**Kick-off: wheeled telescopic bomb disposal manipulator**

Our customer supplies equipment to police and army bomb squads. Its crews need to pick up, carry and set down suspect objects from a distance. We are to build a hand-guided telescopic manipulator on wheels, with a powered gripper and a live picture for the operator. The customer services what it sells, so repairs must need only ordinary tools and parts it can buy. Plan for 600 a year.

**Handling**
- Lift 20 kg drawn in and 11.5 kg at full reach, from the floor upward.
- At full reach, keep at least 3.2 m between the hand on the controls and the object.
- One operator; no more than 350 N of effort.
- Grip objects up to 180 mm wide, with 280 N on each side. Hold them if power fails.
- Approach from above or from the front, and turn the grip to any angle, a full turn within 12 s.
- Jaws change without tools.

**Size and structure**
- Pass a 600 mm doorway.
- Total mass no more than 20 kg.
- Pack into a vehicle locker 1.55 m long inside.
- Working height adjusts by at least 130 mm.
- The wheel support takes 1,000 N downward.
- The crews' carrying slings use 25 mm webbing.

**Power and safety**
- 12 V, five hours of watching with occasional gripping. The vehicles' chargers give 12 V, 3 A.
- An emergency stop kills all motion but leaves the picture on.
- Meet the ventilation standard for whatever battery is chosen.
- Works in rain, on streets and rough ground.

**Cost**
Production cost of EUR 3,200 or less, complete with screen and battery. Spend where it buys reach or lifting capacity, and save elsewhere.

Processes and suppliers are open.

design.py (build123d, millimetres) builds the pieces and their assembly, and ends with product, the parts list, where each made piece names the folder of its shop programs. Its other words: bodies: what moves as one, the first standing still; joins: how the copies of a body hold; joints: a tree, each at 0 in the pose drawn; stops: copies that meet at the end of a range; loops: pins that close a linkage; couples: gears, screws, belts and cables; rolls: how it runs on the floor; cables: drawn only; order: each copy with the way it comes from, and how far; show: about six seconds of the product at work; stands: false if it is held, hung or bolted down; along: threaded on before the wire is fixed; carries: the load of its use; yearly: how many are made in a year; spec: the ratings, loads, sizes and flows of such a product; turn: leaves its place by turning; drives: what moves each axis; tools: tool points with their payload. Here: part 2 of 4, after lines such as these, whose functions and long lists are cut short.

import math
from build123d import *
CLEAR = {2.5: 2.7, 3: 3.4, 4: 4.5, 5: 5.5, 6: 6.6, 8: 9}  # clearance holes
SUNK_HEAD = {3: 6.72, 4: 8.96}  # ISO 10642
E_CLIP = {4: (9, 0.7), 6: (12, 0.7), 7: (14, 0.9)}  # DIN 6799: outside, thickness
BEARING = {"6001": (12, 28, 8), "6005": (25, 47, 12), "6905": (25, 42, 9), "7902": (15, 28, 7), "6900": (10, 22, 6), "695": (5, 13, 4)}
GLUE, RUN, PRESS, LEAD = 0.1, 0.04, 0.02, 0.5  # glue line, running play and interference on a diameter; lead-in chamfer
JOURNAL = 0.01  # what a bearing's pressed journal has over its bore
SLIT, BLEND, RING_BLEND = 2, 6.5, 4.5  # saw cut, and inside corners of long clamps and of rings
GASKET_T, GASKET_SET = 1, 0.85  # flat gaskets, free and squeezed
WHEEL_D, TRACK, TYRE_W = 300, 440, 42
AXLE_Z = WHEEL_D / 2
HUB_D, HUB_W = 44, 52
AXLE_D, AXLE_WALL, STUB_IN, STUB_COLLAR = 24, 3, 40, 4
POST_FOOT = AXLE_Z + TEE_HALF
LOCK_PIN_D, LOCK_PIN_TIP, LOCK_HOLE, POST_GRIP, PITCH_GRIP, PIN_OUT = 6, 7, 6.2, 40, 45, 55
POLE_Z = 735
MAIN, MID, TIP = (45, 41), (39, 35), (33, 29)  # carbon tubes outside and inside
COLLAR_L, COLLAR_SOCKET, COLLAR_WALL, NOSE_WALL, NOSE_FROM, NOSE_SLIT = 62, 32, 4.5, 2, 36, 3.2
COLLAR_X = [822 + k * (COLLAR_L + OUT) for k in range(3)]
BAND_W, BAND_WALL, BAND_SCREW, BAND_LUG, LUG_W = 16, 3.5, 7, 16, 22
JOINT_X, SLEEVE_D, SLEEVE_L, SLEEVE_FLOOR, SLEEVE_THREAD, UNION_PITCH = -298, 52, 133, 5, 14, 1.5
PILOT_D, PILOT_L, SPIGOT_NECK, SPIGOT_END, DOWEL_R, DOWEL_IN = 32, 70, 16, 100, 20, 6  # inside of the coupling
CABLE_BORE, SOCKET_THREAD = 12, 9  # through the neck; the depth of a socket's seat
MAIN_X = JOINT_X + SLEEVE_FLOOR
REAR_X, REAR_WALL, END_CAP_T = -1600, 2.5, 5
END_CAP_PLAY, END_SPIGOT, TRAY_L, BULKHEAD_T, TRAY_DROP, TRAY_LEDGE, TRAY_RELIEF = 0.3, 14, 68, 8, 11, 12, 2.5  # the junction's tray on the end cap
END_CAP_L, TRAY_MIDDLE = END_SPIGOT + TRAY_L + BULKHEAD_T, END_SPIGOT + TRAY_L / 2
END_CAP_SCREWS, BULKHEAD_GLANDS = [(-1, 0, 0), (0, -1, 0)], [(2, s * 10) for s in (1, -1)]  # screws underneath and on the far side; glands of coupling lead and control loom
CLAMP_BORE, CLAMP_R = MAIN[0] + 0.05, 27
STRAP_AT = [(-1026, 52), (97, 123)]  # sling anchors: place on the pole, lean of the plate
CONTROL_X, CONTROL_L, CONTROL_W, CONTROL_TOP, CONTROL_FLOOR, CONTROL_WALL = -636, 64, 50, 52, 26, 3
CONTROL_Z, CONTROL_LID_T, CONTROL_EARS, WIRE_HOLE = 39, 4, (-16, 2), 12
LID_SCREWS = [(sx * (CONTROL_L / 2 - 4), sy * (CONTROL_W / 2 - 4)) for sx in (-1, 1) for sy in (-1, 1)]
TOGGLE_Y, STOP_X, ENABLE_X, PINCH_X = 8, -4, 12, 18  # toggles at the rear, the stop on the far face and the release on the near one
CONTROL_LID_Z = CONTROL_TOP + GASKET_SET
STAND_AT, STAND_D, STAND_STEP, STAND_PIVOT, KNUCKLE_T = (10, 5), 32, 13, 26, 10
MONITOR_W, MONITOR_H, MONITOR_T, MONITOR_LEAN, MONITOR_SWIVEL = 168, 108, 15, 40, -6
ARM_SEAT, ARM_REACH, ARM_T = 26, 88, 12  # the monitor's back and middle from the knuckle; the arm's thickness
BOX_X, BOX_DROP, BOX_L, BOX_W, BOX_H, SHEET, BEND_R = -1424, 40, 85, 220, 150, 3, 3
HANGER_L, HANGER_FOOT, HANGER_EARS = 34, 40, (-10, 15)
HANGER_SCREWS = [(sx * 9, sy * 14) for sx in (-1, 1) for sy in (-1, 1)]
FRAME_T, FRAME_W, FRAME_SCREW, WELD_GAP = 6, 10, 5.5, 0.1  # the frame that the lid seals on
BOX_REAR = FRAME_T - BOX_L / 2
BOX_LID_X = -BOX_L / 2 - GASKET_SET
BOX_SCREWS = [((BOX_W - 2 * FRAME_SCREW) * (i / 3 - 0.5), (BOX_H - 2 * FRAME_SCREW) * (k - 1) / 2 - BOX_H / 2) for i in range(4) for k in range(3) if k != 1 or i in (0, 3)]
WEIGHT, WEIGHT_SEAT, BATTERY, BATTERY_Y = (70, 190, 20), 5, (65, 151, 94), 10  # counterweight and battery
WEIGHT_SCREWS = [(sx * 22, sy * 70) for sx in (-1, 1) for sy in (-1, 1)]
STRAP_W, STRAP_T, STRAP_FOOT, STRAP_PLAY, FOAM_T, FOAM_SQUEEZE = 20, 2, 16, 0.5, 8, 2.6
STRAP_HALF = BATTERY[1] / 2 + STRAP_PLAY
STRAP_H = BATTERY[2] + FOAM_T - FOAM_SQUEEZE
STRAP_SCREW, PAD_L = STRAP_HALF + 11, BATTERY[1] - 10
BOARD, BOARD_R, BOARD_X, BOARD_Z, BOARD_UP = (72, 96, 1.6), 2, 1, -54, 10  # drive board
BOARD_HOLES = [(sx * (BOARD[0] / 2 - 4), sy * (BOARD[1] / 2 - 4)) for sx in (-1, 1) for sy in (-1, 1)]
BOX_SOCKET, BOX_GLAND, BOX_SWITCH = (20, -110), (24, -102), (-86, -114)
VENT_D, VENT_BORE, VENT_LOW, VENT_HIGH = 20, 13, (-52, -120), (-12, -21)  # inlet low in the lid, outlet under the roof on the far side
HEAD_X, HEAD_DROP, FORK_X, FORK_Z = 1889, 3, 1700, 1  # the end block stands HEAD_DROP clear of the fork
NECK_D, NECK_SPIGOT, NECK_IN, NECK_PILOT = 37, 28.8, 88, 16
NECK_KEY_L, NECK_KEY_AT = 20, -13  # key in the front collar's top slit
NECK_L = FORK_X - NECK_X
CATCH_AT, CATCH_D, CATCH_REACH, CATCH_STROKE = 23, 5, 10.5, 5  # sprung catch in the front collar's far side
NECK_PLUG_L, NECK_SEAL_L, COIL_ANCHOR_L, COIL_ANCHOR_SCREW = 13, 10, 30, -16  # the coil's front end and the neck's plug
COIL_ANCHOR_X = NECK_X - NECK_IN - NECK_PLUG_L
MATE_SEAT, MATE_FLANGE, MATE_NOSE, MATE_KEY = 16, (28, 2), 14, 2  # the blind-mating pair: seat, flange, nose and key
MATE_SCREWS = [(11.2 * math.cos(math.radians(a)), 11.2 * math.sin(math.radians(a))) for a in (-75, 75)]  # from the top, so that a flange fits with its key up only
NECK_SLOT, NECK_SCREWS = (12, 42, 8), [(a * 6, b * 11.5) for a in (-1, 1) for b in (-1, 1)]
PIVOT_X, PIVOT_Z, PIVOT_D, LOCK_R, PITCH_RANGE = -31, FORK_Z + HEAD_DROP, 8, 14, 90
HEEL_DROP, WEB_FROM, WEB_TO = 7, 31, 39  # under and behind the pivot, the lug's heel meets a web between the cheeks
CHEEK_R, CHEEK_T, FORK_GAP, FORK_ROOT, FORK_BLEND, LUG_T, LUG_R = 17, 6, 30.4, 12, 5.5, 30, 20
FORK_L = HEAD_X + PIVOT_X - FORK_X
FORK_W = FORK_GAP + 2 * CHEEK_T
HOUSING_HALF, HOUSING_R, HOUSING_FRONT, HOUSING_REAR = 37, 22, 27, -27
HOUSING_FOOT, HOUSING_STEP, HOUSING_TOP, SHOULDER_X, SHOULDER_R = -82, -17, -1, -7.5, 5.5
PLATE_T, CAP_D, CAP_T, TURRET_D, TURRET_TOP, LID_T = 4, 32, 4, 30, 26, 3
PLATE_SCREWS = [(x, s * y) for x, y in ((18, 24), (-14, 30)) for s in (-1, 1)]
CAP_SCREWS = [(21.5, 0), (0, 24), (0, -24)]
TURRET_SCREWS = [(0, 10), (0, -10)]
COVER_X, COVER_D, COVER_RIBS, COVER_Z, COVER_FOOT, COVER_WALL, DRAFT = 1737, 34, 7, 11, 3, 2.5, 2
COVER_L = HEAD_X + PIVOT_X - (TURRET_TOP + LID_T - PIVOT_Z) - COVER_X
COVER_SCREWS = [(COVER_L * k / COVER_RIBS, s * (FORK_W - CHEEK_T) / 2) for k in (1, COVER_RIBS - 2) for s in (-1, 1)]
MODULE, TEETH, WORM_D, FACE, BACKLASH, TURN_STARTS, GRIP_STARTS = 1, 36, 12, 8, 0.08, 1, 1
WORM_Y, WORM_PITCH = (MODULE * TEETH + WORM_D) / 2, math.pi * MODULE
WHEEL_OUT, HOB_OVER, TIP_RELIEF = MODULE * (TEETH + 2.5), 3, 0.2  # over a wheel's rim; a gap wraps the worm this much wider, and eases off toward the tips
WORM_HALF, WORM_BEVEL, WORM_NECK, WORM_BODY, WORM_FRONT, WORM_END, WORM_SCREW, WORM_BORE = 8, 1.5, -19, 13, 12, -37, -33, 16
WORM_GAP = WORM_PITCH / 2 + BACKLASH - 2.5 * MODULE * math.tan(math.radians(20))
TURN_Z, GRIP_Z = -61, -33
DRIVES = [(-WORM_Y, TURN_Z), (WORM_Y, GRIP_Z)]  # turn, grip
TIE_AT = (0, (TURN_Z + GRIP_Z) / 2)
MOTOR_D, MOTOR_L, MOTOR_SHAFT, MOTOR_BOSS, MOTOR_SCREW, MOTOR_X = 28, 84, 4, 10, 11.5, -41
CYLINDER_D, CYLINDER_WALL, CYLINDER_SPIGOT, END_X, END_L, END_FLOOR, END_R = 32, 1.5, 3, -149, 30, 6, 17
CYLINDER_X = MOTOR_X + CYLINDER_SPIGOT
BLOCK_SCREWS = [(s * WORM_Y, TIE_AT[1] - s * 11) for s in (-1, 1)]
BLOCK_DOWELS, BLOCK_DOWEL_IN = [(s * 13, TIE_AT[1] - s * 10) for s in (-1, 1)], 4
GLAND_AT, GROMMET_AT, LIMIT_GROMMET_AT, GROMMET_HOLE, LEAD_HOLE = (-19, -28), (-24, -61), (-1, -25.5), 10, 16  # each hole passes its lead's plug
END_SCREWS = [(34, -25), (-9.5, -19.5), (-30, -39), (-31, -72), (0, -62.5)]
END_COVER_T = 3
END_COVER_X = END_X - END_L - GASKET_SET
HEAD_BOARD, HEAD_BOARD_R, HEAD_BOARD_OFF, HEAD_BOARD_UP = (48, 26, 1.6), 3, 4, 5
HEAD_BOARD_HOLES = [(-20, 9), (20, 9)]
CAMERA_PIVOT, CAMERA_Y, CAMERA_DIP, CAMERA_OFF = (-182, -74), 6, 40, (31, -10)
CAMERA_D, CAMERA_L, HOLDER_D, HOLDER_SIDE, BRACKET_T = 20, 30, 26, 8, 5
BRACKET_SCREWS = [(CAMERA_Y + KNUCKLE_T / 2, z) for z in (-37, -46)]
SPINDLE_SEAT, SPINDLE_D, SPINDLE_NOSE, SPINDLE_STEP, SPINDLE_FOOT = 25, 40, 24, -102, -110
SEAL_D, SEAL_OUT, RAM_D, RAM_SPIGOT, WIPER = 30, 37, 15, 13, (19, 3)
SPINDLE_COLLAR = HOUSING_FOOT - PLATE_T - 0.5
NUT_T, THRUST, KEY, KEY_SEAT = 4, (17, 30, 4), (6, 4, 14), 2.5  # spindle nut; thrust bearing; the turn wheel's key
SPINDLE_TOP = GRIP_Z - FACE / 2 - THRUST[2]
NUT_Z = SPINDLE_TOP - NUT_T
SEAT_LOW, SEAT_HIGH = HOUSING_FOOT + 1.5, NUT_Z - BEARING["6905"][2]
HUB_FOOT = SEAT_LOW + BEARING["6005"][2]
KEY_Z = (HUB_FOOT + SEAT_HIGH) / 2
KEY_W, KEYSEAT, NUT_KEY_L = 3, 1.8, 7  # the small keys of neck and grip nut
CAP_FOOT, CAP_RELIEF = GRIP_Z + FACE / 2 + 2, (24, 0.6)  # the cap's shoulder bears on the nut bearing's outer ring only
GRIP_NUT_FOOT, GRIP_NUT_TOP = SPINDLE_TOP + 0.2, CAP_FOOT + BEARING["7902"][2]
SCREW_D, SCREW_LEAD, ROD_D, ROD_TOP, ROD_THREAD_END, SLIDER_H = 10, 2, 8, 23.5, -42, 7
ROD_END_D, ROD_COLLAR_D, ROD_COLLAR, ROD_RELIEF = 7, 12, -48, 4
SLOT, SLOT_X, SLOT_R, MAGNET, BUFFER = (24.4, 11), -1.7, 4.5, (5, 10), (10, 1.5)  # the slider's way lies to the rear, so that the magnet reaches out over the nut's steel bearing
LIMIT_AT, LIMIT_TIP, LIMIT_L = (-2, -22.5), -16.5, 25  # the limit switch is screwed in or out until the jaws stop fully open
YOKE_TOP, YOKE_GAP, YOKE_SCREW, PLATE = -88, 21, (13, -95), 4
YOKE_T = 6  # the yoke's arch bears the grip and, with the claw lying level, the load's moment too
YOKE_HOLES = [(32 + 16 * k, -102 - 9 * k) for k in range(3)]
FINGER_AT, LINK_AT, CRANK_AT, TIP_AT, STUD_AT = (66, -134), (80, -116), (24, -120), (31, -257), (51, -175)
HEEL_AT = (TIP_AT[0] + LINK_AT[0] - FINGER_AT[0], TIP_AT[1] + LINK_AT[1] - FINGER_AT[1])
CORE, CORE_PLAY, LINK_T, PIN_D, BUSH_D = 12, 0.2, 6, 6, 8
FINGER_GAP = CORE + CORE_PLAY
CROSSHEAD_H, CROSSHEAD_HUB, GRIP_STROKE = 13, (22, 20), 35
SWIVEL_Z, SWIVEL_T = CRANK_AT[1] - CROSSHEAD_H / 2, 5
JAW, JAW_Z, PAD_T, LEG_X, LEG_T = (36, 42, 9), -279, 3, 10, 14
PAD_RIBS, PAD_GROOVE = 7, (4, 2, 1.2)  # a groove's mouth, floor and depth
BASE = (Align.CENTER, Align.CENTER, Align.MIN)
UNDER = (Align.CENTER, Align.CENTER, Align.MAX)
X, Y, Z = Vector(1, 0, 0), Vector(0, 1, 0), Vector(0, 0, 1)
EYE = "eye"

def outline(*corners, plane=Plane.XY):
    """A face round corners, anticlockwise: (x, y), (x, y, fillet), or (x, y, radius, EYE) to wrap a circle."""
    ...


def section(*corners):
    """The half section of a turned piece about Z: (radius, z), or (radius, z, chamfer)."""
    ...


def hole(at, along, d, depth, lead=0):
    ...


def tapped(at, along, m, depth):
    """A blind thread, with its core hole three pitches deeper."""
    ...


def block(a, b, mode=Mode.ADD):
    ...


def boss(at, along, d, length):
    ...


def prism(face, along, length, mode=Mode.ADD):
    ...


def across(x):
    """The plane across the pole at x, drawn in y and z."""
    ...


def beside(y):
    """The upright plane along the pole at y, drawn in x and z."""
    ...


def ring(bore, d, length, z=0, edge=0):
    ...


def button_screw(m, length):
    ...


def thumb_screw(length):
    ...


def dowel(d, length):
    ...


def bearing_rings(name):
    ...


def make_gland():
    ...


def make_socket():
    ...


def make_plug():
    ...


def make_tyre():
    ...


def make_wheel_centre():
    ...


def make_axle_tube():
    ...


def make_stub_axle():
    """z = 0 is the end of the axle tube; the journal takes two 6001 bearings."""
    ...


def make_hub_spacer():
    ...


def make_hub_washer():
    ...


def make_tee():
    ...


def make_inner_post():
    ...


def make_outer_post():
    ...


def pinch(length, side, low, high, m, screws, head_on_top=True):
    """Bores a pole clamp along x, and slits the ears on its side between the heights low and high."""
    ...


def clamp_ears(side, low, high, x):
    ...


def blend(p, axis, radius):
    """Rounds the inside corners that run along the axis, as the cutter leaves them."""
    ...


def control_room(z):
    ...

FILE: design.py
def make_control_box():
    half = CONTROL_L / 2
    with BuildPart() as p:
        boss((-half, 0, 0), X, 2 * CLAMP_R, CONTROL_L)
        block((-half, -CONTROL_W / 2, 0), (half, CONTROL_W / 2, CONTROL_TOP))
        prism(clamp_ears(1, *CONTROL_EARS, -half), X, CONTROL_L)
        blend(p, Axis.X, BLEND)
        prism(control_room(CONTROL_FLOOR), Z, CONTROL_TOP, Mode.SUBTRACT)
        hole((0, 0, 0), Z, WIRE_HOLE, CONTROL_TOP)
        for x, y in LID_SCREWS:
            tapped((x, y, CONTROL_TOP), -Z, 3, 8)
        for y in (-TOGGLE_Y, TOGGLE_Y):
            hole((-half, y, CONTROL_Z), X, 6.2, CONTROL_WALL + 1)
        hole((half, 0, CONTROL_Z), -X, 16, CONTROL_WALL + 1)
        hole((STOP_X, CONTROL_W / 2, CONTROL_Z), -Y, 16, CONTROL_WALL + 1)
        hole((ENABLE_X, -CONTROL_W / 2, CONTROL_Z), Y, 12, CONTROL_WALL + 1)
        pinch(CONTROL_L, 1, *CONTROL_EARS, 4, [-PINCH_X, PINCH_X], head_on_top=False)
    return p.part


def make_control_gasket():
    with BuildPart() as p:
        with BuildSketch():
            RectangleRounded(CONTROL_L, CONTROL_W, 1.5)
            add(control_room(0), mode=Mode.SUBTRACT)
            with Locations(*LID_SCREWS):
                Circle(CLEAR[3] / 2, mode=Mode.SUBTRACT)
        extrude(amount=GASKET_T)
    return p.part


def make_control_lid():
    with BuildPart() as p:
        with BuildSketch():
            RectangleRounded(CONTROL_L, CONTROL_W, 1.5)
            with Locations(*LID_SCREWS):
                Circle(CLEAR[3] / 2, mode=Mode.SUBTRACT)
            with Locations(STAND_AT):
                Circle(CLEAR[6] / 2, mode=Mode.SUBTRACT)
        extrude(amount=CONTROL_LID_T)
    return p.part


def make_monitor_stand():
    top = STAND_PIVOT + 9
    with BuildPart() as p:
        revolve(section((0, 0), (STAND_D / 2, 0, LEAD), (STAND_D / 2, top, 4), (0, top)), Axis.Z)
        block((-STAND_D, -STAND_D, STAND_STEP), (STAND_D, 0, top), Mode.SUBTRACT)
        tapped((0, 0, 0), Z, 6, 8)
        hole((0, 0, STAND_PIVOT), Y, 5, STAND_D)
    return p.part


def make_monitor_arm():
    """Drawn from its knuckle: x toward the monitor's back, y up along it."""
    a, b = ARM_SEAT, ARM_SEAT + KNUCKLE_T
    with BuildPart() as p:
        prism(outline((0, 0, 11, EYE), (b, 16, 18), (b, ARM_REACH + 10, 4), (a, ARM_REACH + 10), (a, 28, 6)), Z, ARM_T)
        hole((0, 0, 0), Z, CLEAR[5], ARM_T)
        hole((0, ARM_REACH, ARM_T / 2), X, CLEAR[6], 2 * b)
    return p.part


# ================================================================ battery box; z = 0 is its top
def make_hanger():
    half = HANGER_L / 2
    with BuildPart() as p:
        boss((-half, 0, 0), X, 2 * CLAMP_R, HANGER_L)
        block((-half, -HANGER_FOOT / 2, 0), (half, HANGER_FOOT / 2, -BOX_DROP))
        prism(clamp_ears(-1, *HANGER_EARS, -half), X, HANGER_L)
        blend(p, Axis.X, BLEND)
        for x, y in HANGER_SCREWS:
            tapped((x, y, -BOX_DROP), Z, 5, 12)
        pinch(HANGER_L, -1, *HANGER_EARS, 8, [0])
    return p.part


def channel(width, depth, t, r, plane):
    """A bent U, open toward -y of the plane, with the outside of its web on y = 0."""
    w = width / 2
    return outline((w, -depth), (w, 0, r + t), (-w, 0, r + t), (-w, -depth), (t - w, -depth), (t - w, -t, r), (w - t, -t, r), (w - t, -depth), plane=plane)


def make_box_tray():
    """Top, front and floor in one; the two sides and the frame are welded to it all round."""
    with BuildPart() as p:
        prism(channel(BOX_H, BOX_L - FRAME_T, SHEET, BEND_R, Plane((BOX_L / 2, -BOX_W / 2, -BOX_H / 2), Z, Y)), Y, BOX_W)
        for x, y in HANGER_SCREWS:
            hole((x, y, 0), -Z, CLEAR[5], SHEET)
            hole((x, y, -BOX_H), Z, 8, SHEET)  # for the driver; the floor gasket seals them
        for x, y in WEIGHT_SCREWS:
            hole((x, BATTERY_Y + y, -BOX_H), Z, CLEAR[5], SHEET)
    return p.part


def box_side(y, holes):
    inset = SHEET + WELD_GAP
    front, low = BOX_L / 2 - inset, inset - BOX_H
    with BuildPart() as p:
        prism(outline((BOX_REAR, low), (front, low, BEND_R), (front, -inset, BEND_R), (BOX_REAR, -inset), plane=beside(y)), Y, SHEET)
        for (x, z), d in holes:
            hole((x, y, z), Y, d, SHEET)
    return p.part


def make_near_box_side():
    return box_side(-BOX_W / 2, [(BOX_SOCKET, 16.2), *[((BOARD_X - u, BOARD_Z + v), 4.2) for u, v in BOARD_HOLES]])


def make_far_box_side():
    return box_side(BOX_W / 2 - SHEET, [(BOX_GLAND, 12.2), (VENT_HIGH, VENT_D + 0.2)])


def box_end(t, screw, open_middle=True):
    """A plate on the box's rear; x = 0 is its rear face."""
    with BuildPart() as p:
        with BuildSketch(across(0)):
            with Locations((0, -BOX_H / 2)):
                RectangleRounded(BOX_W, BOX_H, 1)
                if open_middle:
                    RectangleRounded(BOX_W - 2 * FRAME_W, BOX_H - 2 * FRAME_W, 2, mode=Mode.SUBTRACT)
            with Locations(*BOX_SCREWS):
                Circle(screw / 2, mode=Mode.SUBTRACT)
        extrude(amount=t)
    return p.part


def make_box_frame():
    return box_end(FRAME_T, 4)


def make_box_gasket():
    return box_end(GASKET_T, CLEAR[4])


def make_box_lid():
    with BuildPart() as p:
        add(box_end(SHEET, CLEAR[4], open_middle=False))
        hole((0, *BOX_SWITCH), X, 16.2, SHEET)
        hole((0, *VENT_LOW), X, VENT_D + 0.2, SHEET)
    return p.part


def make_floor_gasket():
    with BuildPart() as p:
        Box(*WEIGHT[:2], GASKET_T, align=UNDER)
        for x, y in WEIGHT_SCREWS:
            hole((x, y, 0), -Z, CLEAR[5], GASKET_T)
    return p.part


def make_counterweight():
    """The battery stands in its channel, between the strap's legs."""
    seat, half = WEIGHT[2] - WEIGHT_SEAT, BATTERY[0] / 2 + STRAP_PLAY
    with BuildPart() as p:
        Box(*WEIGHT, align=BASE)
        block((-half, -WEIGHT[1], seat), (half, WEIGHT[1], WEIGHT[2]), Mode.SUBTRACT)
        for x, y in WEIGHT_SCREWS:
            tapped((x, y, 0), Z, 5, 10)
        for s in (-1, 1):
            tapped((0, s * STRAP_SCREW, seat), -Z, 4, 9)
    return p.part


def make_battery_strap():
    w, h, t, foot = STRAP_HALF, STRAP_H, STRAP_T, STRAP_HALF + STRAP_T + STRAP_FOOT
    half = [(w, h, t), (w, 0, 2 * t), (foot, 0), (foot, t), (w + t, t, t), (w + t, h + t, 2 * t)]
    with BuildPart() as p:
        prism(outline(*half, *[(-c[0], *c[1:]) for c in half[::-1]], plane=across(-STRAP_W / 2)), X, STRAP_W)
        for s in (-1, 1):
            hole((0, s * STRAP_SCREW, 0), Z, CLEAR[4], t)
    return p.part


def make_battery_pad():
    with BuildPart() as p:
        Box(STRAP_W, PAD_L, FOAM_T, align=UNDER)
    return p.part


def bare_board(size, corner, holes):
    with BuildPart() as p:
        with BuildSketch():
            RectangleRounded(*size[:2], corner)
            with Locations(*holes):
                Circle(1.6, mode=Mode.SUBTRACT)
        extrude(amount=size[2])
    return p.part


def make_drive_board():
    return bare_board(BOARD, BOARD_R, BOARD_HOLES)


# ================================================================ neck and fork
def key_plan(plane, z, length, width=KEY_W):
    return outline((0, z - (length - width) / 2, width / 2, EYE), (0, z + (length - width) / 2, width / 2, EYE), plane=plane)


NECK_KEY = across(NECK_SPIGOT / 2 - KEYSEAT), NECK_KEY_AT, NECK_KEY_L


def make_neck_key():
    with BuildPart() as p:
        prism(key_plan(*NECK_KEY), X, KEY_W)
    return p.part


def make_neck():
    """z = 0 bears on the front collar. The head lead runs from the plug in its rear end through a seal, and leaves by the slot on top."""
    (start, end, width), seat = NECK_SLOT, SOCKET_THREAD - NECK_IN
    with BuildPart() as p:
        revolve(section((MATE_SEAT / 2, -NECK_IN, 0.3), (NECK_SPIGOT / 2, -NECK_IN, 1), (NECK_SPIGOT / 2, 0), (NECK_D / 2 - 3, 0), (NECK_D / 2 - 3, 3), (NECK_D / 2, 6), (NECK_D / 2, NECK_L, LEAD),
                        ((NECK_PILOT - RUN) / 2, NECK_L), ((NECK_PILOT - RUN) / 2, NECK_L + 3, LEAD), (CABLE_BORE / 2, NECK_L + 3), (CABLE_BORE / 2, seat), (MATE_SEAT / 2, seat)), Axis.Z)
        prism(outline((0, start + width / 2, width / 2, EYE), (0, end - width / 2, width / 2, EYE), plane=across(0)), X, NECK_D, Mode.SUBTRACT)
        prism(key_plan(*NECK_KEY), X, KEY_W, Mode.SUBTRACT)
        hole((0, -NECK_SPIGOT / 2, CATCH_AT - COLLAR_L), Y, CATCH_D + 0.2, CATCH_STROKE)
        hole((0, 0, start + 1), -X, 3, NECK_D)  # drains the slot
        for y, x in NECK_SCREWS:
            tapped((x, y, NECK_L), -Z, 4, 10)
        for x, y in MATE_SCREWS:
            tapped((x, y, -NECK_IN), Z, 2.5, 7)
    return p.part


def make_fork():
    """x = 0 is its root, on the pole's axis. Its web stops the head with the claw down, and takes a push on the claw: 56 N m is 1.6 kN there."""
    low, high, w, gap, end, r = FORK_Z - CHEEK_R, FORK_Z + CHEEK_R, FORK_W / 2, FORK_GAP / 2, FORK_L + CHEEK_R, FORK_BLEND
    rear, front, floor = FORK_L - WEB_TO, FORK_L - WEB_FROM, Plane.XY.offset(low)
    with BuildPart() as p:
        prism(outline((0, -w, 4), (end, -w), (end, -gap), (front, -gap, r), (front, gap, r), (end, gap), (end, w), (0, w, 4), plane=floor), Z, high - low)
        prism(outline((FORK_ROOT, -gap, r), (rear, -gap, r), (rear, gap, r), (FORK_ROOT, gap, r), plane=floor), Z, high - low, Mode.SUBTRACT)
        block((rear - 2 * r, -gap, low), (front + 2 * r, gap, FORK_Z - HEEL_DROP), Mode.SUBTRACT)
        prism(outline((0, low), (FORK_L, FORK_Z, CHEEK_R, EYE), (0, high), plane=beside(-FORK_W)), Y, 2 * FORK_W, Mode.INTERSECT)
        hole((FORK_L, -w, FORK_Z), Y, PIVOT_D, FORK_W)
        hole((FORK_L - LOCK_R, -w, FORK_Z), Y, LOCK_HOLE, FORK_W)
        hole((0, 0, 0), X, NECK_PILOT, FORK_ROOT, LEAD)
        for y, z in NECK_SCREWS:
            hole((0, y, z), X, CLEAR[4], FORK_ROOT)
        for x, y in COVER_SCREWS:
            tapped((COVER_X - FORK_X + x, y, high), -Z, 3, 7)
    return p.part


def arch(r, plane, centre=COVER_Z):
    """A round top on drafted flanks, standing on z = 0."""
    foot = r + centre * math.tan(math.radians(DRAFT))
    return outline((foot, 0), (0, centre, r, EYE), (-foot, 0), plane=plane)


def drafted(start, end):
    """A slab across the hood that narrows upward, or downward if it ends before it starts."""
    lean = COVER_D * math.tan(math.radians(DRAFT / 2)) * math.copysign(1, end - start)
    low, high = sorted((start, end))
    return outline((low, 0), (high, 0), (high - lean, COVER_D), (low + lean, COVER_D), plane=beside(-FORK_W))


def hood(inset):
    r, step = COVER_D / 2 - inset, COVER_L / COVER_RIBS
    crests = [(k * step + x, r - low) for k in range(COVER_RIBS) for x, low in ((0.5, 3), (2, 0.9), (4.5, 0), (step - 4.5, 0), (step - 2, 0.9), (step - 0.5, 3))]
    with BuildPart() as p:
        loft([arch(radius, across(x)) for x, radius in [(0, r - 3), *crests, (COVER_L, r - 3)]], ruled=True)
        prism(drafted(inset, COVER_L - inset), Y, 2 * FORK_W, Mode.INTERSECT)
    return p.part


def cover_skin():
    with BuildPart() as p:
        add(hood(0))
        block((0, -FORK_W / 2, 0), (COVER_L, FORK_W / 2, COVER_FOOT))
    return p.part


def make_cable_cover():
    """A moulded, ribbed hood over the head lead on top of the fork; it stops the head at full pitch. x = 0 is its rear end."""
    with BuildPart() as p:
        add(cover_skin())
        add(hood(COVER_WALL), mode=Mode.SUBTRACT)
        prism(arch(4.5, across(0), COVER_Z + 6), X, 2 * COVER_WALL, Mode.SUBTRACT)  # the lead's way in
        prism(arch(6.5, Plane((COVER_L - 10.5, 0, 0), X, -Y), COVER_Z - 2), -Y, FORK_W, Mode.SUBTRACT)  # and out
        for x, y in COVER_SCREWS:
            hole((x, y, 0), Z, CLEAR[3], COVER_FOOT)
    return p.part


def headed_pin(d, grip, groove):
    """z = 0 is under its head; an E-clip sits just beyond the grip."""
    r, width = (d - RUN) / 2, E_CLIP[groove][1] + 0.05
    end = grip + 0.1 + width
    with BuildPart() as p:
        revolve(section((0, 1.5), (d * 0.75, 1.5, LEAD), (d * 0.75, 0), (r, 0), (r, -grip - 0.1), (groove / 2, -grip - 0.1), (groove / 2, -end), (r, -end), (r, -end - 1.3, 0.4), (0, -end - 1.3)), Axis.Z)
    return p.part


def make_pitch_pin():
    return headed_pin(PIVOT_D, FORK_W, 6)


# ================================================================ gear housing and drives
def housing_nose():
    return [(HOUSING_FRONT - HOUSING_R, s * (HOUSING_HALF - HOUSING_R), HOUSING_R, EYE) for s in (-1, 1)]


def housing_plan(z):
    return outline((HOUSING_REAR, -HOUSING_HALF, 1.5), *housing_nose(), (HOUSING_REAR, HOUSING_HALF, 1.5), plane=Plane.XY.offset(z))


def make_gear_housing():
    """The spindle's outer rings slide in, H7: the lower is held against its shoulder by the seal plate, and the upper floats."""
    low, high, half, front = BEARING["6005"][1], BEARING["6905"][1], LUG_T / 2, -CAP_D / 2 - 1
    nose = WORM_FRONT + BEARING["695"][2] - HOUSING_REAR
    heel = [(PIVOT_X - LUG_R, PIVOT_Z - HEEL_DROP, BLEND), (PIVOT_X - WEB_TO, PIVOT_Z - HEEL_DROP), (PIVOT_X - WEB_TO, HOUSING_STEP + 2, 6)]
    lug = outline((PIVOT_X, PIVOT_Z + LUG_R), (PIVOT_X - LUG_R, PIVOT_Z + LUG_R, LUG_R - 0.1), *heel, (-10, HOUSING_STEP + 2), (-10, HOUSING_TOP), (front, HOUSING_TOP), (front, PIVOT_Z + LUG_R, 6), plane=beside(-half))
    with BuildPart() as p:
        prism(housing_plan(HOUSING_FOOT), Z, HOUSING_TOP - HOUSING_FOOT)
        for s in (-1, 1):  # room for the fork's cheeks
            prism(outline(*[(-60, s * half), (SHOULDER_X, s * half, SHOULDER_R), (SHOULDER_X, s * 50), (-60, s * 50)][::s], plane=Plane.XY.offset(HOUSING_STEP)), Z, 40, Mode.SUBTRACT)
        prism(lug, Y, LUG_T)
        hole((0, 0, HOUSING_FOOT), Z, low, HUB_FOOT - HOUSING_FOOT, LEAD)
        hole((0, 0, HUB_FOOT), Z, high, GRIP_NUT_TOP + 0.5 - HUB_FOOT, LEAD)
        hole((0, 0, HOUSING_TOP), -Z, CAP_D, HOUSING_TOP - GRIP_NUT_TOP, LEAD)
        for y, z in DRIVES:
            hole((HOUSING_REAR, y, z), X, BEARING["6900"][1], BEARING["6900"][2], 0.3)
            hole((HOUSING_REAR, y, z), X, WORM_BORE, WORM_FRONT - HOUSING_REAR)
            hole((HOUSING_REAR, y, z), X, BEARING["695"][1] - PRESS / 2, nose + 0.5)
            hole((HOUSING_REAR, y, z), X, 12.7, nose + 1.2)  # room for the reamer
        for y, z in BLOCK_SCREWS:
            tapped((HOUSING_REAR, y, z), X, 4, 9)
        for y, z in BLOCK_DOWELS:
            hole((HOUSING_REAR, y, z), X, 3 - PRESS, BLOCK_DOWEL_IN)
            hole((HOUSING_REAR, y, z), X, 2.8, BLOCK_DOWEL_IN + 1.5)
        for x, y in PLATE_SCREWS:
            tapped((x, y, HOUSING_FOOT), Z, 4, 8)
        for x, y in CAP_SCREWS:
            tapped((x, y, HOUSING_TOP), -Z, 4, 8)
        hole((0, 0, TURN_Z), X, 5, HOUSING_FRONT)  # grease filler
        hole((HOUSING_REAR, *LIMIT_AT), X, 5, -HOUSING_REAR)
        hole((PIVOT_X, -half, PIVOT_Z), Y, PIVOT_D, LUG_T)
        for angle in range(0, PITCH_RANGE + 1, PITCH_RANGE // 2):
            a = math.radians(angle)
            hole((PIVOT_X - LOCK_R * math.cos(a), -half, PIVOT_Z + LOCK_R * math.sin(a)), Y, LOCK_HOLE, LUG_T)
    return p.part


def make_seal_plate():
    """Its spigot bears on the lower bearing's outer ring."""
    foot = HOUSING_FOOT - PLATE_T
    with BuildPart() as p:
        prism(housing_plan(foot), Z, PLATE_T)
        boss((0, 0, HOUSING_FOOT), Z, BEARING["6005"][1] - 0.06, SEAT_LOW - HOUSING_FOOT)
        hole((0, 0, SEAT_LOW), -Z, BEARING["6905"][1], 0.5)
        hole((0, 0, foot), Z, SEAL_OUT, PLATE_T, 0.3)
        hole((0, 0, foot), Z, SEAL_D + 3, SEAT_LOW - foot)
        for x, y in PLATE_SCREWS:
            hole((x, y, foot), Z, CLEAR[4], PLATE_T, (SUNK_HEAD[4] - CLEAR[4]) / 2)
    return p.part


def slot_plan(play, z):
    a, b, r = (SLOT[0] - play) / 2, (SLOT[1] - play) / 2, SLOT_R
    return outline((SLOT_X + a, -b, r), (SLOT_X + a, b, r), (SLOT_X - a, b, r), (SLOT_X - a, -b, r), plane=Plane.XY.offset(z))


def make_guide_cap():
    _, seat, w = BEARING["7902"]
    spigot = (CAP_D - 0.06) / 2
    rear = [(SHOULDER_X, HOUSING_HALF, 2), (SHOULDER_X, 15.5, 6.5), (-16.5, 10, 4)]
    with BuildPart() as p:
        revolve(section((0, CAP_FOOT), (spigot, CAP_FOOT), (spigot, HOUSING_TOP + CAP_T), (TURRET_D / 2, HOUSING_TOP + CAP_T), (TURRET_D / 2, TURRET_TOP), (0, TURRET_TOP)), Axis.Z)
        prism(outline(*housing_nose(), *rear, *[(x, -y, r) for x, y, r in rear[::-1]], plane=Plane.XY.offset(HOUSING_TOP)), Z, CAP_T)
        hole((0, 0, CAP_FOOT), Z, seat, w + 0.1, 0.3)  # end float for the stack below
        prism(slot_plan(0, CAP_FOOT), Z, TURRET_TOP - CAP_FOOT, Mode.SUBTRACT)
        hole((0, 0, CAP_FOOT), Z, CAP_RELIEF[0], w + CAP_RELIEF[1])
        for x, y in TURRET_SCREWS:
            tapped((x, y, TURRET_TOP), -Z, 3, 7)
        for x, y in CAP_SCREWS:
            hole((x, y, HOUSING_TOP), Z, CLEAR[4], CAP_T)
    return p.part


def make_turret_lid():
    with BuildPart() as p:
        Cylinder(TURRET_D / 2, LID_T, align=BASE)
        for x, y in TURRET_SCREWS:
            hole((x, y, LID_T), -Z, CLEAR[3], LID_T, (SUNK_HEAD[3] - CLEAR[3]) / 2)
    return p.part


SPINDLE_KEY = beside(SPINDLE_SEAT / 2 - KEY_SEAT), KEY_Z, KEY[2], KEY[0]
NUT_KEY = beside(THRUST[0] / 2 - KEYSEAT), GRIP_Z, NUT_KEY_L


def make_spindle():
    """Its bore guides the rod bush. It takes a 30 x 37 lip seal, a 6005 and a 6905 bearing, and an M25 x 1 nut on top."""
    r, bore = (SPINDLE_SEAT + JOURNAL) / 2, RAM_D / 2
    with BuildPart() as p:
        revolve(section((WIPER[0] / 2, SPINDLE_FOOT, 0.3), (SPINDLE_NOSE / 2, SPINDLE_FOOT, 0.3), (SPINDLE_NOSE / 2, SPINDLE_STEP), (SPINDLE_D / 2, SPINDLE_STEP, LEAD), (SPINDLE_D / 2, SPINDLE_COLLAR),
                        (SEAL_D / 2, SPINDLE_COLLAR), (SEAL_D / 2, SEAT_LOW, LEAD), (r, SEAT_LOW), (r, NUT_Z - 1.5), (r - 0.7, NUT_Z - 1.5), (r - 0.7, NUT_Z + 0.5), (r, NUT_Z + 0.5), (r, SPINDLE_TOP, LEAD),
                        (bore, SPINDLE_TOP), (bore, SPINDLE_FOOT + WIPER[1], 0.3), (WIPER[0] / 2, SPINDLE_FOOT + WIPER[1])), Axis.Z)
        for s in (-1, 1):
            block((-SPINDLE_D, s * YOKE_GAP / 2, SPINDLE_FOOT), (SPINDLE_D, s * SPINDLE_D, YOKE_TOP), Mode.SUBTRACT)
            hole((s * YOKE_SCREW[0], -SPINDLE_D, YOKE_SCREW[1]), Y, 5, 2 * SPINDLE_D)
        prism(key_plan(*SPINDLE_KEY), Y, KEY[1], Mode.SUBTRACT)
    return p.part


def make_key():
    with BuildPart() as p:
        prism(key_plan(*SPINDLE_KEY), Y, KEY[1])
    return p.part


def make_nut_key():
    with BuildPart() as p:
        prism(key_plan(*NUT_KEY), Y, KEY_W)
    return p.part


def make_spindle_nut():
    r = SPINDLE_SEAT / 2
    with BuildPart() as p:
        revolve(section((r, 0), (15, 0), (15, 0.5), (16.5, 0.5), (16.5, NUT_T, 0.3), (r, NUT_T)), Axis.Z)
        for s in (-1, 1):
            block((s * 15, -10, 0), (s * 20, 10, NUT_T), Mode.SUBTRACT)
    return p.part


def wheel_rim(starts):
    """A throated rim. Each gap wraps round the worm, and leans by its lead angle; one of them faces +x."""
    r, pressure = MODULE * TEETH / 2, math.radians(20)
    involute = lambda a: math.tan(a) - a
    half = lambda at: math.degrees(math.pi / 2 / TEETH - involute(pressure) + involute(math.acos(min(r * math.cos(pressure) / at, 1))))
    left, right = ([Vector(at, s * ease).rotate(Axis.Z, s * half(at)) for at, ease in ((r - 1.25 * MODULE, 0), (r, 0), (r + 2 * MODULE, TIP_RELIEF))] for s in (1, -1))
    gap = Face(Wire([Edge.make_three_point_arc(*left), Edge.make_line(left[2], right[2]), Edge.make_three_point_arc(*right), Edge.make_line(right[0], left[0])]))
    hob = Axis((WORM_Y + HOB_OVER, 0, 0), Y)
    wrap = Solid.revolve(gap.rotate(hob, -60), 120, hob).rotate(Axis.X, -math.degrees(math.atan(starts * MODULE / (WORM_D - 2 * MODULE))))
    with BuildPart() as p:
        Cylinder(WHEEL_OUT / 2, FACE)
        Torus(WORM_Y, WORM_D / 2 - MODULE, mode=Mode.SUBTRACT)
        with PolarLocations(0, TEETH):
            add(wrap, mode=Mode.SUBTRACT)
    return p.part


def make_turn_wheel():
    """Its hub spaces the spindle's two bearings."""
    low, high = HUB_FOOT - TURN_Z, SEAT_HIGH - TURN_Z
    with BuildPart() as p:
        add(wheel_rim(TURN_STARTS))
        revolve(section((0, low), (15, low), (16.5, low + 1.5), (16.5, high - 1.5), (15, high), (0, high)), Axis.Z)
        hole((0, 0, low), Z, SPINDLE_SEAT + JOURNAL + 0.02, high - low)
        block((0, -KEY[0] / 2, low), (SPINDLE_SEAT / 2 - KEY_SEAT + KEY[1] + 0.1, KEY[0] / 2, high), Mode.SUBTRACT)
    return p.part


def make_grip_wheel():
    with BuildPart() as p:
        add(wheel_rim(GRIP_STARTS))
        hole((0, 0, -FACE), Z, THRUST[0], 2 * FACE)
        block((0, -KEY_W / 2, -FACE), (THRUST[0] / 2 - KEYSEAT + KEY_W + 0.2, KEY_W / 2, FACE), Mode.SUBTRACT)
    return p.part

def make_grip_nut():
    """The lead screw's nut. Closing draws its flange onto the wheel and the thrust bearing; opening pushes it into the angular contact bearing."""
    seat, journal, flange = (THRUST[0] - 0.02) / 2, (BEARING["7902"][0] + JOURNAL) / 2, GRIP_Z + FACE / 2
    with BuildPart() as p:
        revolve(section((SCREW_D / 2, GRIP_NUT_FOOT), (seat, GRIP_NUT_FOOT, 0.3), (seat, flange), (11, flange), (11, CAP_FOOT - 0.5), (9.25, CAP_FOOT - 0.5), (9.25, CAP_FOOT),
                        (journal, CAP_FOOT), (journal, GRIP_NUT_TOP, 0.3), (SCREW_D / 2, GRIP_NUT_TOP)), Axis.Z)
        prism(key_plan(*NUT_KEY), Y, KEY_W, Mode.SUBTRACT)
    return p.part


def worm(starts):
    """Right-hand, and hardened; z = 0 lies across from the wheel's axis, with a thread toward -x. It runs in a 6900 and a 695 bearing."""
    tip, root, lead = WORM_D / 2 + MODULE, WORM_D / 2 - 1.25 * MODULE, starts * WORM_PITCH
    bore, _, w = BEARING["6900"]
    journal, nose, clip, front = (bore + JOURNAL) / 2, BEARING["695"][0] / 2, HOUSING_REAR - E_CLIP[7][1] - 0.05, WORM_FRONT + BEARING["695"][2]
    flare = (tip + 0.3 - root) * math.tan(math.radians(20))
    groove = section((root, -WORM_GAP / 2), (tip + 0.3, -WORM_GAP / 2 - flare), (tip + 0.3, WORM_GAP / 2 + flare), (root, WORM_GAP / 2))
    turn = Solid.sweep(groove, Wire([Edge.make_helix(lead, lead, root)]), is_frenet=True)
    with BuildPart() as p:
        revolve(section((0, WORM_END), (journal, WORM_END, LEAD), (journal, clip), (3.5, clip), (3.5, HOUSING_REAR), (journal, HOUSING_REAR), (journal, HOUSING_REAR + w), (WORM_BODY / 2, HOUSING_REAR + w),
                        (WORM_BODY / 2, WORM_NECK), (root - 0.2, WORM_NECK), (root - 0.2, -WORM_HALF), (tip, WORM_BEVEL - WORM_HALF), (tip, WORM_HALF - WORM_BEVEL), (root - 0.2, WORM_HALF),
                        (nose + 1, WORM_HALF), (nose + 1, WORM_FRONT), (nose, WORM_FRONT), (nose, front, 0.3), (0, front)), Axis.Z)
        for k in range(-2 - starts, 4):
            add(turn.translate((0, 0, k * WORM_PITCH - (starts - 1) * WORM_PITCH / 2)), mode=Mode.SUBTRACT)
        hole((0, 0, WORM_END), Z, MOTOR_SHAFT + 0.02, 8.5)
        hole((0, 0, WORM_END), Z, 3.8, 10.5)
        hole((0, 0, WORM_SCREW), X, 3, bore)
    return p.part


def make_worm():
    return worm(TURN_STARTS)


def make_grip_worm():
    return worm(GRIP_STARTS)


def make_grip_rod():
    """It only pulls, through the swivel, and pushes, with its collar on the rod bush."""
    r, top, end, relief = (ROD_D - RUN) / 2, (ROD_END_D - RUN) / 2, SWIVEL_Z - SWIVEL_T, ROD_THREAD_END - ROD_RELIEF
    with BuildPart() as p:
        revolve(section((0, ROD_TOP), (top, ROD_TOP, LEAD), (top, ROD_TOP - SLIDER_H), (SCREW_D / 2, ROD_TOP - SLIDER_H, 1), (SCREW_D / 2, ROD_THREAD_END), (3.7, ROD_THREAD_END), (3.7, relief),
                        (ROD_COLLAR_D / 2, relief), (ROD_COLLAR_D / 2, ROD_COLLAR), (r, ROD_COLLAR), (r, end), (2.35, end), (2.35, end - 1.6), (3, end - 1.6), (3, end - 9, LEAD), (0, end - 9)), Axis.Z)
        hole((0, -SCREW_D, ROD_TOP - SLIDER_H / 2), Y, 3, 2 * SCREW_D)
    return p.part


def make_slider():
    with BuildPart() as p:
        prism(slot_plan(0.16, 0), Z, SLIDER_H)
        hole((0, 0, 0), Z, ROD_END_D, SLIDER_H)
        hole((0, -SLOT[1], SLIDER_H / 2), Y, 3 - PRESS, 2 * SLOT[1])
        hole((0, 0, SLIDER_H / 2), -X, MAGNET[0] + GLUE, SLOT[0])
    return p.part


def make_rod_bush():
    """Fast in the crosshead, it slides in the spindle and takes the moment of a load on one jaw; the rod runs clear inside it."""
    r, spigot, bore, top, shoulder = (RAM_D - RUN) / 2, (RAM_SPIGOT + 0.03) / 2, (ROD_D + 0.5) / 2, ROD_COLLAR - 0.2, SWIVEL_Z + CROSSHEAD_H
    with BuildPart() as p:
        revolve(section((bore, SWIVEL_Z), (spigot, SWIVEL_Z, 0.3), (spigot, shoulder), (r, shoulder), (r, top, LEAD), (bore, top)), Axis.Z)
    return p.part


def make_motor_block():
    (ty, tz), (gy, gz), ((ay, az), (by, bz)), r = *DRIVES, BLOCK_SCREWS, CYLINDER_D / 2
    with BuildPart() as p:
        prism(outline((ty, tz, r, EYE), (by, bz, 7, EYE), (gy, gz, r, EYE), (*LIMIT_AT, 6, EYE), (ay, az, 7, EYE), plane=across(CYLINDER_X)), X, HOUSING_REAR - CYLINDER_X)
        for y, z in DRIVES:
            boss((MOTOR_X, y, z), X, CYLINDER_D - 2 * CYLINDER_WALL - GLUE, CYLINDER_SPIGOT)
            hole((MOTOR_X, y, z), X, MOTOR_BOSS, 14, 0.3)
            hole((HOUSING_REAR, y, z), -X, 15, HOUSING_REAR - CYLINDER_X)
            hole((WORM_SCREW, y, z), Y * math.copysign(1, y), 4, CYLINDER_D)  # reaches the worm's set screw
            for s in (-1, 1):
                hole((MOTOR_X, y, z + s * MOTOR_SCREW), X, CLEAR[3], 14)
                hole((HOUSING_REAR, y, z + s * MOTOR_SCREW), -X, 6, 7)
        for y, z in BLOCK_SCREWS:
            hole((CYLINDER_X, y, z), X, CLEAR[4], 14)
        for y, z in BLOCK_DOWELS:  # they line both motors up with their worms
            hole((CYLINDER_X, y, z), X, 3.01, 14)
        hole((CYLINDER_X, *TIE_AT), X, 5, 14)
        hole((CYLINDER_X, *LIMIT_AT), X, CLEAR[5], 14)
    return p.part


def make_motor_cylinder():
    return ring(CYLINDER_D - 2 * CYLINDER_WALL, CYLINDER_D, CYLINDER_X - END_X)


def make_tie_rod():
    length = CYLINDER_X - END_X - 0.2
    with BuildPart() as p:
        revolve(section((0, 9), (2.5, 9, LEAD), (2.5, 1.6), (1.9, 1.6), (1.9, 0), (4, 0), (4, -length, 0.3), (0, -length)), Axis.Z)
        tapped((0, 0, -length), Z, 4, 9)
    return p.part


def end_plan(x):
    (ty, tz), (gy, gz) = DRIVES
    return outline((ty, tz, END_R, EYE), (gy, gz, END_R, EYE), (*GLAND_AT, 12, EYE), plane=across(x))


def board_plane(x):
    """The plane across the end block at x, drawn as the head board is: it lies along the line from the grip motor to the turn motor."""
    line = Plane((x, *TIE_AT), (0, -2 * WORM_Y, TURN_Z - GRIP_Z), -X)
    return Plane(line.from_local_coords((0, HEAD_BOARD_OFF)), line.x_dir, -X)


def end_room(x, depth, ledge):
    """Room for the head board, and a deeper one round its ledge for its pins and the five leads."""
    w, h, r = HEAD_BOARD[0] / 2 + 1, HEAD_BOARD[1] / 2 + 1, 4.5
    for a, b, c, down in ((w, -h, h, depth - ledge), (w - 9, 4 - h, h, depth)):
        prism(outline((a, b, r), (a, c, r), (-a, c, r), (-a, b, r), plane=board_plane(x)), X, down, Mode.SUBTRACT)
    for a, b, r in ((*DRIVES, 7), (GLAND_AT, TIE_AT, 8)):
        prism(outline((*a, r, EYE), (*b, r, EYE), plane=across(x)), X, depth, Mode.SUBTRACT)
    for at, d in ((DRIVES[0], LEAD_HOLE + 2), (DRIVES[1], LEAD_HOLE + 2), (LIMIT_GROMMET_AT, GROMMET_HOLE + 4)):
        hole((x, *at), X, d, depth)


def make_end_block():
    rear = END_X - END_L
    with BuildPart() as p:
        prism(end_plan(rear), X, END_L)
        end_room(rear, END_L - END_FLOOR, HEAD_BOARD_UP)
        for y, z in DRIVES:
            boss((END_X, y, z), X, CYLINDER_D - 2 * CYLINDER_WALL - GLUE, CYLINDER_SPIGOT)
            hole((rear, y, z), X, LEAD_HOLE, END_L + CYLINDER_SPIGOT)
        hole((rear, *GLAND_AT), X, 12, END_L)
        hole((rear, *TIE_AT), X, CLEAR[4], END_L)
        hole((rear, *LIMIT_GROMMET_AT), X, GROMMET_HOLE, END_L)
        for y, z in END_SCREWS:
            tapped((rear, y, z), X, 3, 7)
        for spot in HEAD_BOARD_HOLES:
            tapped(board_plane(END_X - END_FLOOR - HEAD_BOARD_UP).from_local_coords(spot), X, 3, 6)
    return p.part


def make_head_board():
    return bare_board(HEAD_BOARD, HEAD_BOARD_R, HEAD_BOARD_HOLES)


def make_end_gasket():
    with BuildPart() as p:
        prism(end_plan(0), X, GASKET_T)
        end_room(0, GASKET_T, 0)
        for y, z in END_SCREWS:
            hole((0, y, z), X, CLEAR[3], GASKET_T)
    return p.part


def make_end_cover():
    with BuildPart() as p:
        prism(end_plan(0), -X, END_COVER_T)
        for at, d in [*((at, CLEAR[3]) for at in END_SCREWS), *((at, 3) for at in BRACKET_SCREWS), (GROMMET_AT, GROMMET_HOLE)]:
            hole((0, *at), -X, d, END_COVER_T)
    return p.part


def make_camera_bracket():
    """Drawn from the camera's knuckle."""
    face, top = END_COVER_X - END_COVER_T - CAMERA_PIVOT[0], BRACKET_SCREWS[0][1] + 5 - CAMERA_PIVOT[1]
    with BuildPart() as p:
        Cylinder(10, KNUCKLE_T, align=BASE)
        prism(outline((face - BRACKET_T, 0), (face, 0), (face, top), (face - BRACKET_T, top, 3)), Z, KNUCKLE_T)
        hole((0, 0, 0), Z, 5, KNUCKLE_T)
        for _, z in BRACKET_SCREWS:
            hole((face, z - CAMERA_PIVOT[1], KNUCKLE_T / 2), -X, CLEAR[3], BRACKET_T)
    return p.part


def make_camera_holder():
    """Drawn from the knuckle's face, with x along the line of sight."""
    x, z = CAMERA_OFF
    with BuildPart() as p:
        prism(outline((0, 0, 9, EYE), (x - CAMERA_L / 2 + 2, z - 5), (x, z - 5, 3), (x, z + 5, 3), plane=beside(0)), Y, KNUCKLE_T)
        boss((x - CAMERA_L / 2, -HOLDER_SIDE, z), X, HOLDER_D, CAMERA_L)
        hole((x + CAMERA_L / 2, -HOLDER_SIDE, z), -X, CAMERA_D + 0.3, CAMERA_L - 2, LEAD)
        hole((x - CAMERA_L / 2, -HOLDER_SIDE, z), X, GROMMET_HOLE, 3)  # passes the camera's plug, 8.2 across its corners
        hole((0, 0, 0), Y, CLEAR[5], KNUCKLE_T)
    return p.part


# ================================================================ claw; flat pieces are drawn in its plane
def make_yoke_plate():
    half = [(34, -113, 40), (52, -130, 12), (*FINGER_AT, 7.5, EYE), (*LINK_AT, 7, EYE), (26, YOKE_TOP, 10)]
    with BuildPart() as p:
        prism(outline((0, -105, 50), *half, *[(-c[0], *c[1:]) for c in half[::-1]]), Z, YOKE_T)
        for s in (-1, 1):
            for (x, y), d in [*((at, 8) for at in YOKE_HOLES), (FINGER_AT, PIN_D), (LINK_AT, PIN_D), (YOKE_SCREW, CLEAR[5])]:
                hole((s * x, y, 0), Z, d, YOKE_T)
    return p.part


def make_finger_plate():
    with BuildPart() as p:
        prism(outline((*CRANK_AT, 6.5, EYE), (39, -139, 40), (46, -179, 110), (39, -225, 110), (*TIP_AT, 7, EYE), (58, -215, 120), (65, -173, 200), (*FINGER_AT, 8, EYE), (46, -118, 40)), Z, PLATE)
        prism(outline((46, -142, 3), (57, -168, 3), (66, -148, 3)), Z, PLATE, Mode.SUBTRACT)
        for at, d in ((FINGER_AT, BUSH_D), (CRANK_AT, PIN_D), (TIP_AT, PIN_D), (STUD_AT, CLEAR[3])):
            hole((*at, 0), Z, d, PLATE)
    return p.part


def make_outer_link():
    with BuildPart() as p:
        prism(outline((*LINK_AT, 7, EYE), (74, -141, 12), (59, -159, 30), (53.5, -209, 120), (*HEEL_AT, 5.5, EYE), (63, -210, 120), (70, -175, 60), (96, -143, 30)), Z, LINK_T)
        hole((*LINK_AT, 0), Z, BUSH_D, LINK_T)
        hole((*HEEL_AT, 0), Z, 5.05, LINK_T)
    return p.part


def make_finger_bush():
    end, r = YOKE_GAP / 2 - 0.1, (BUSH_D + 0.03) / 2
    with BuildPart() as p:
        revolve(section((PIN_D / 2, -end), (r, -end, 0.3), (r, -FINGER_GAP / 2), (5, -FINGER_GAP / 2), (5, FINGER_GAP / 2), (r, FINGER_GAP / 2), (r, end, 0.3), (PIN_D / 2, end)), Axis.Z)
    return p.part


def make_link_bush():
    end, r = YOKE_GAP / 2 - 0.1, (BUSH_D + 0.03) / 2
    with BuildPart() as p:
        revolve(section((PIN_D / 2, -end), (5, -end, 0.3), (5, -LINK_T / 2), (r, -LINK_T / 2), (r, end, 0.3), (PIN_D / 2, end)), Axis.Z)
    return p.part


def make_finger_stud():
    return ring(3, 6.5, FINGER_GAP, -FINGER_GAP / 2)


def make_yoke_pin():
    return headed_pin(PIN_D, YOKE_GAP + 2 * YOKE_T, 4)


def make_finger_pin():
    return headed_pin(PIN_D, FINGER_GAP + 2 * PLATE, 4)


def make_crosshead():
    """Its slots let the fingers' crank pins swing, and its hub takes the rod bush."""
    near, far, r, (w, t) = CRANK_AT[0] - 2.5, CRANK_AT[0] + 4, CROSSHEAD_H / 2, CROSSHEAD_HUB
    with BuildPart() as p:
        prism(outline((-far, 0, r, EYE), (far, 0, r, EYE)), Z, CORE)
        block((-w / 2, -r, (CORE - t) / 2), (w / 2, r, (CORE + t) / 2))
        for s in (-1, 1):
            prism(outline((s * near, 0, PIN_D / 2 + 0.02, EYE), (s * far, 0, PIN_D / 2 + 0.02, EYE)), Z, CORE, Mode.SUBTRACT)
        hole((0, r, CORE / 2), -Y, RAM_SPIGOT, CROSSHEAD_H, 0.3)
    return p.part


def make_tip_block():
    foot, back = JAW_Z - 13, LEG_X + LEG_T
    with BuildPart() as p:
        prism(outline((LEG_X, foot, 2), (back, foot, 2), (back, JAW_Z + 7, 4.5), (38, -263, 8), (*HEEL_AT, 7.5, EYE), (22, -252, 8), (18, -261, 4.5), (LEG_X, -265, 2)), Z, CORE)
        block((0, HEEL_AT[1] - 8.5, (CORE - LINK_T - CORE_PLAY) / 2), (80, 0, (CORE + LINK_T + CORE_PLAY) / 2), Mode.SUBTRACT)
        hole((*TIP_AT, 0), Z, PIN_D, CORE)
        hole((*HEEL_AT, 0), Z, 5 - PRESS, CORE)
        hole((0, JAW_Z - 3, CORE / 2), X, CLEAR[5], back)
    return p.part


def make_jaw():
    """z = 0 is its face; the groove in its back takes the tip block's leg."""
    with BuildPart() as p:
        with BuildSketch():
            RectangleRounded(*JAW[:2], 6)
        extrude(amount=JAW[2])
        block((-CORE / 2 - 0.05, -JAW[1], LEG_X - PAD_T), (CORE / 2 + 0.05, JAW[1], JAW[2]), Mode.SUBTRACT)
        hole((0, -3, 0), Z, 5, JAW[2])
    return p.part


def make_jaw_pad():
    """z = 0 is its face, with ribs across the way that a load would slip."""
    mouth, floor, depth = PAD_GROOVE
    with BuildPart() as p:
        with BuildSketch():
            RectangleRounded(*JAW[:2], 6)
        extrude(amount=PAD_T)
        for y in (JAW[1] * (k / PAD_RIBS - 0.5) for k in range(1, PAD_RIBS)):
            prism(outline((y - mouth / 2, 0), (y + mouth / 2, 0), (y + floor / 2, depth), (y - floor / 2, depth), plane=across(-JAW[0])), X, 2 * JAW[0], Mode.SUBTRACT)
    return p.part


# ================================================================ places
def at(point, z=Z, x=None):
    """A place with the piece's z, and x if it matters, along the given ways."""
    return Location(Plane(point, x_dir=x, z_dir=z))


def on_pole(x):
    return at((x, 0, POLE_Z), X, Z)


def point(place, *local):
    return (place * Pos(*local)).position


POLE = Pos(0, 0, POLE_Z)
BOX = POLE * Pos(BOX_X, 0, -BOX_DROP)
CONTROL = POLE * Pos(CONTROL_X, 0, 0)
STAND = CONTROL * Pos(*STAND_AT, CONTROL_LID_Z + CONTROL_LID_T) * Rot(0, 0, MONITOR_SWIVEL)
ARM = STAND * Pos(0, 0, STAND_PIVOT) * Rot(0, MONITOR_LEAN, 0) * at((0, 0, 0), -Y, X)
MONITOR = ARM * at((ARM_SEAT, ARM_REACH, ARM_T / 2), -X, Z)
BOARD_AT = BOX * at((BOARD_X, BOARD_UP - BOX_W / 2, BOARD_Z), Y, -X)
HEAD = POLE * Pos(HEAD_X, 0, -HEAD_DROP)
COVER = POLE * Pos(COVER_X, 0, FORK_Z + CHEEK_R)
HOLDER = HEAD * Pos(CAMERA_PIVOT[0], CAMERA_Y + KNUCKLE_T, CAMERA_PIVOT[1]) * Rot(0, CAMERA_DIP, 0)
WHEELS = [at((0, s * TRACK / 2, AXLE_Z), Y * s, X) for s in (-1, 1)]
SPOKE_TURN = [-9, -10]
WORMS = [HEAD * at((0, y, z), X, Y * math.copysign(1, y)) for y, z in DRIVES]
SIDES = [HEAD, HEAD * Rot(0, 0, 180)]  # the front and the rear finger
SLINGS = [POLE * Pos(x, 0, 0) for x, _ in STRAP_AT]
HEAD_BOARD_AT = HEAD * Location(board_plane(END_X - END_FLOOR - HEAD_BOARD_UP))
COIL_ANCHOR = on_pole(COIL_ANCHOR_X)
END_CAP = on_pole(REAR_X)
JUNCTION_AT = POLE * Pos(REAR_X + TRAY_MIDDLE, 0, -TRAY_DROP)
CATCH = POLE * at((COLLAR_X[2] + CATCH_AT, TIP[0] / 2 + COLLAR_WALL, 0), Y)
CHARGE_PLUG = BOX * at((BOX_GLAND[0], BOX_W / 2 + 42, BOX_GLAND[1] + 26), -Y)


def flat(side, y, spot=(0, 0)):
    """A place in the claw's plane at y, with the piece's z toward -y."""
    return side * at((spot[0], y, spot[1]), -Y, X)


if __name__ == "__main__":
    wheel_inner, wheel_outer = bearing_rings("6001")
    spindle_inner, spindle_outer = bearing_rings("6005")
    top_inner, top_outer = bearing_rings("6905")
    nut_inner, nut_outer = bearing_rings("7902")
    worm_inner, worm_outer = bearing_rings("6900")
    nose_inner, nose_outer = bearing_rings("695")
    wheel_seats = [w * Pos(0, 0, z) for w in WHEELS for z in (-HUB_W / 2, HUB_W / 2 - BEARING["6001"][2])]
    band_at = [on_pole(x + COLLAR_L - BAND_W) for x in COLLAR_X]
    thumb, gland, socket, plug = thumb_screw(20), make_gland(), make_socket(), make_plug()
    connectors = [BOX * at((BOX_SOCKET[0], -BOX_W / 2, BOX_SOCKET[1]), -Y), CONTROL * at((CONTROL_L / 2, 0, CONTROL_Z), X), POLE * at((JOINT_X - PILOT_L, 0, 0), -X)]
    glands = [POLE * at((REAR_X - END_CAP_T, 0, 0), -X), BOX * at((BOX_GLAND[0], BOX_W / 2, BOX_GLAND[1]), Y), HEAD * at((END_X, *GLAND_AT), X, Y), on_pole(MAIN_X), COIL_ANCHOR * at((0, 0, -COIL_ANCHOR_L), -Z),
              *[END_CAP * Pos(x, y, END_CAP_L) for x, y in BULKHEAD_GLANDS]]
    yoke_half, finger_half = YOKE_GAP / 2 + YOKE_T, FINGER_GAP / 2 + PLATE
    yoke_pins = [(side, spot) for side in SIDES for spot in (FINGER_AT, LINK_AT)]
    finger_pins = [(side, spot) for side in SIDES for spot in (CRANK_AT, TIP_AT)]
    rear, lid = END_COVER_X - END_COVER_T, BOX_LID_X - SHEET
    vents = [BOX * at((lid, *VENT_LOW), -X, Z), BOX * at((VENT_HIGH[0], BOX_W / 2, VENT_HIGH[1]), Y, X)]

    def several(piece, places):
        return [place * piece for place in places]

    assembly = Compound(children=[
        # wheels, axle and post
        Pos(0, 0, AXLE_Z) * make_tee(),  # Tee-1
        at((0, 0, AXLE_Z), Y, X) * make_axle_tube(),  # Axle tube-1
        at((-17.5, 0, AXLE_Z), X) * dowel(5, 35),  # Tee pin-1
        *several(make_stub_axle(), [w * Pos(0, 0, -HUB_W / 2 - STUB_COLLAR) for w in WHEELS]),  # Stub axle
        *several(make_wheel_centre(), [w * Rot(0, 0, a) for w, a in zip(WHEELS, SPOKE_TURN)]),  # Wheel centre
        *several(make_tyre(), WHEELS),  # Tyre
        *several(wheel_inner, wheel_seats),  # Wheel bearing inner
        *several(wheel_outer, wheel_seats),  # Wheel bearing outer
        *several(make_hub_spacer(), [w * Pos(0, 0, BEARING["6001"][2] - HUB_W / 2) for w in WHEELS]),  # Hub spacer
        *several(make_hub_washer(), [w * Pos(0, 0, HUB_W / 2) for w in WHEELS]),  # Hub washer
        *several(button_screw(6, 12), [w * Pos(0, 0, HUB_W / 2 + 2.5) for w in WHEELS]),  # Hub screw
        Pos(0, 0, POST_FOOT) * make_inner_post(),  # Inner post-1
        Pos(0, 0, POST_FOOT) * make_outer_post(),  # Outer post-1
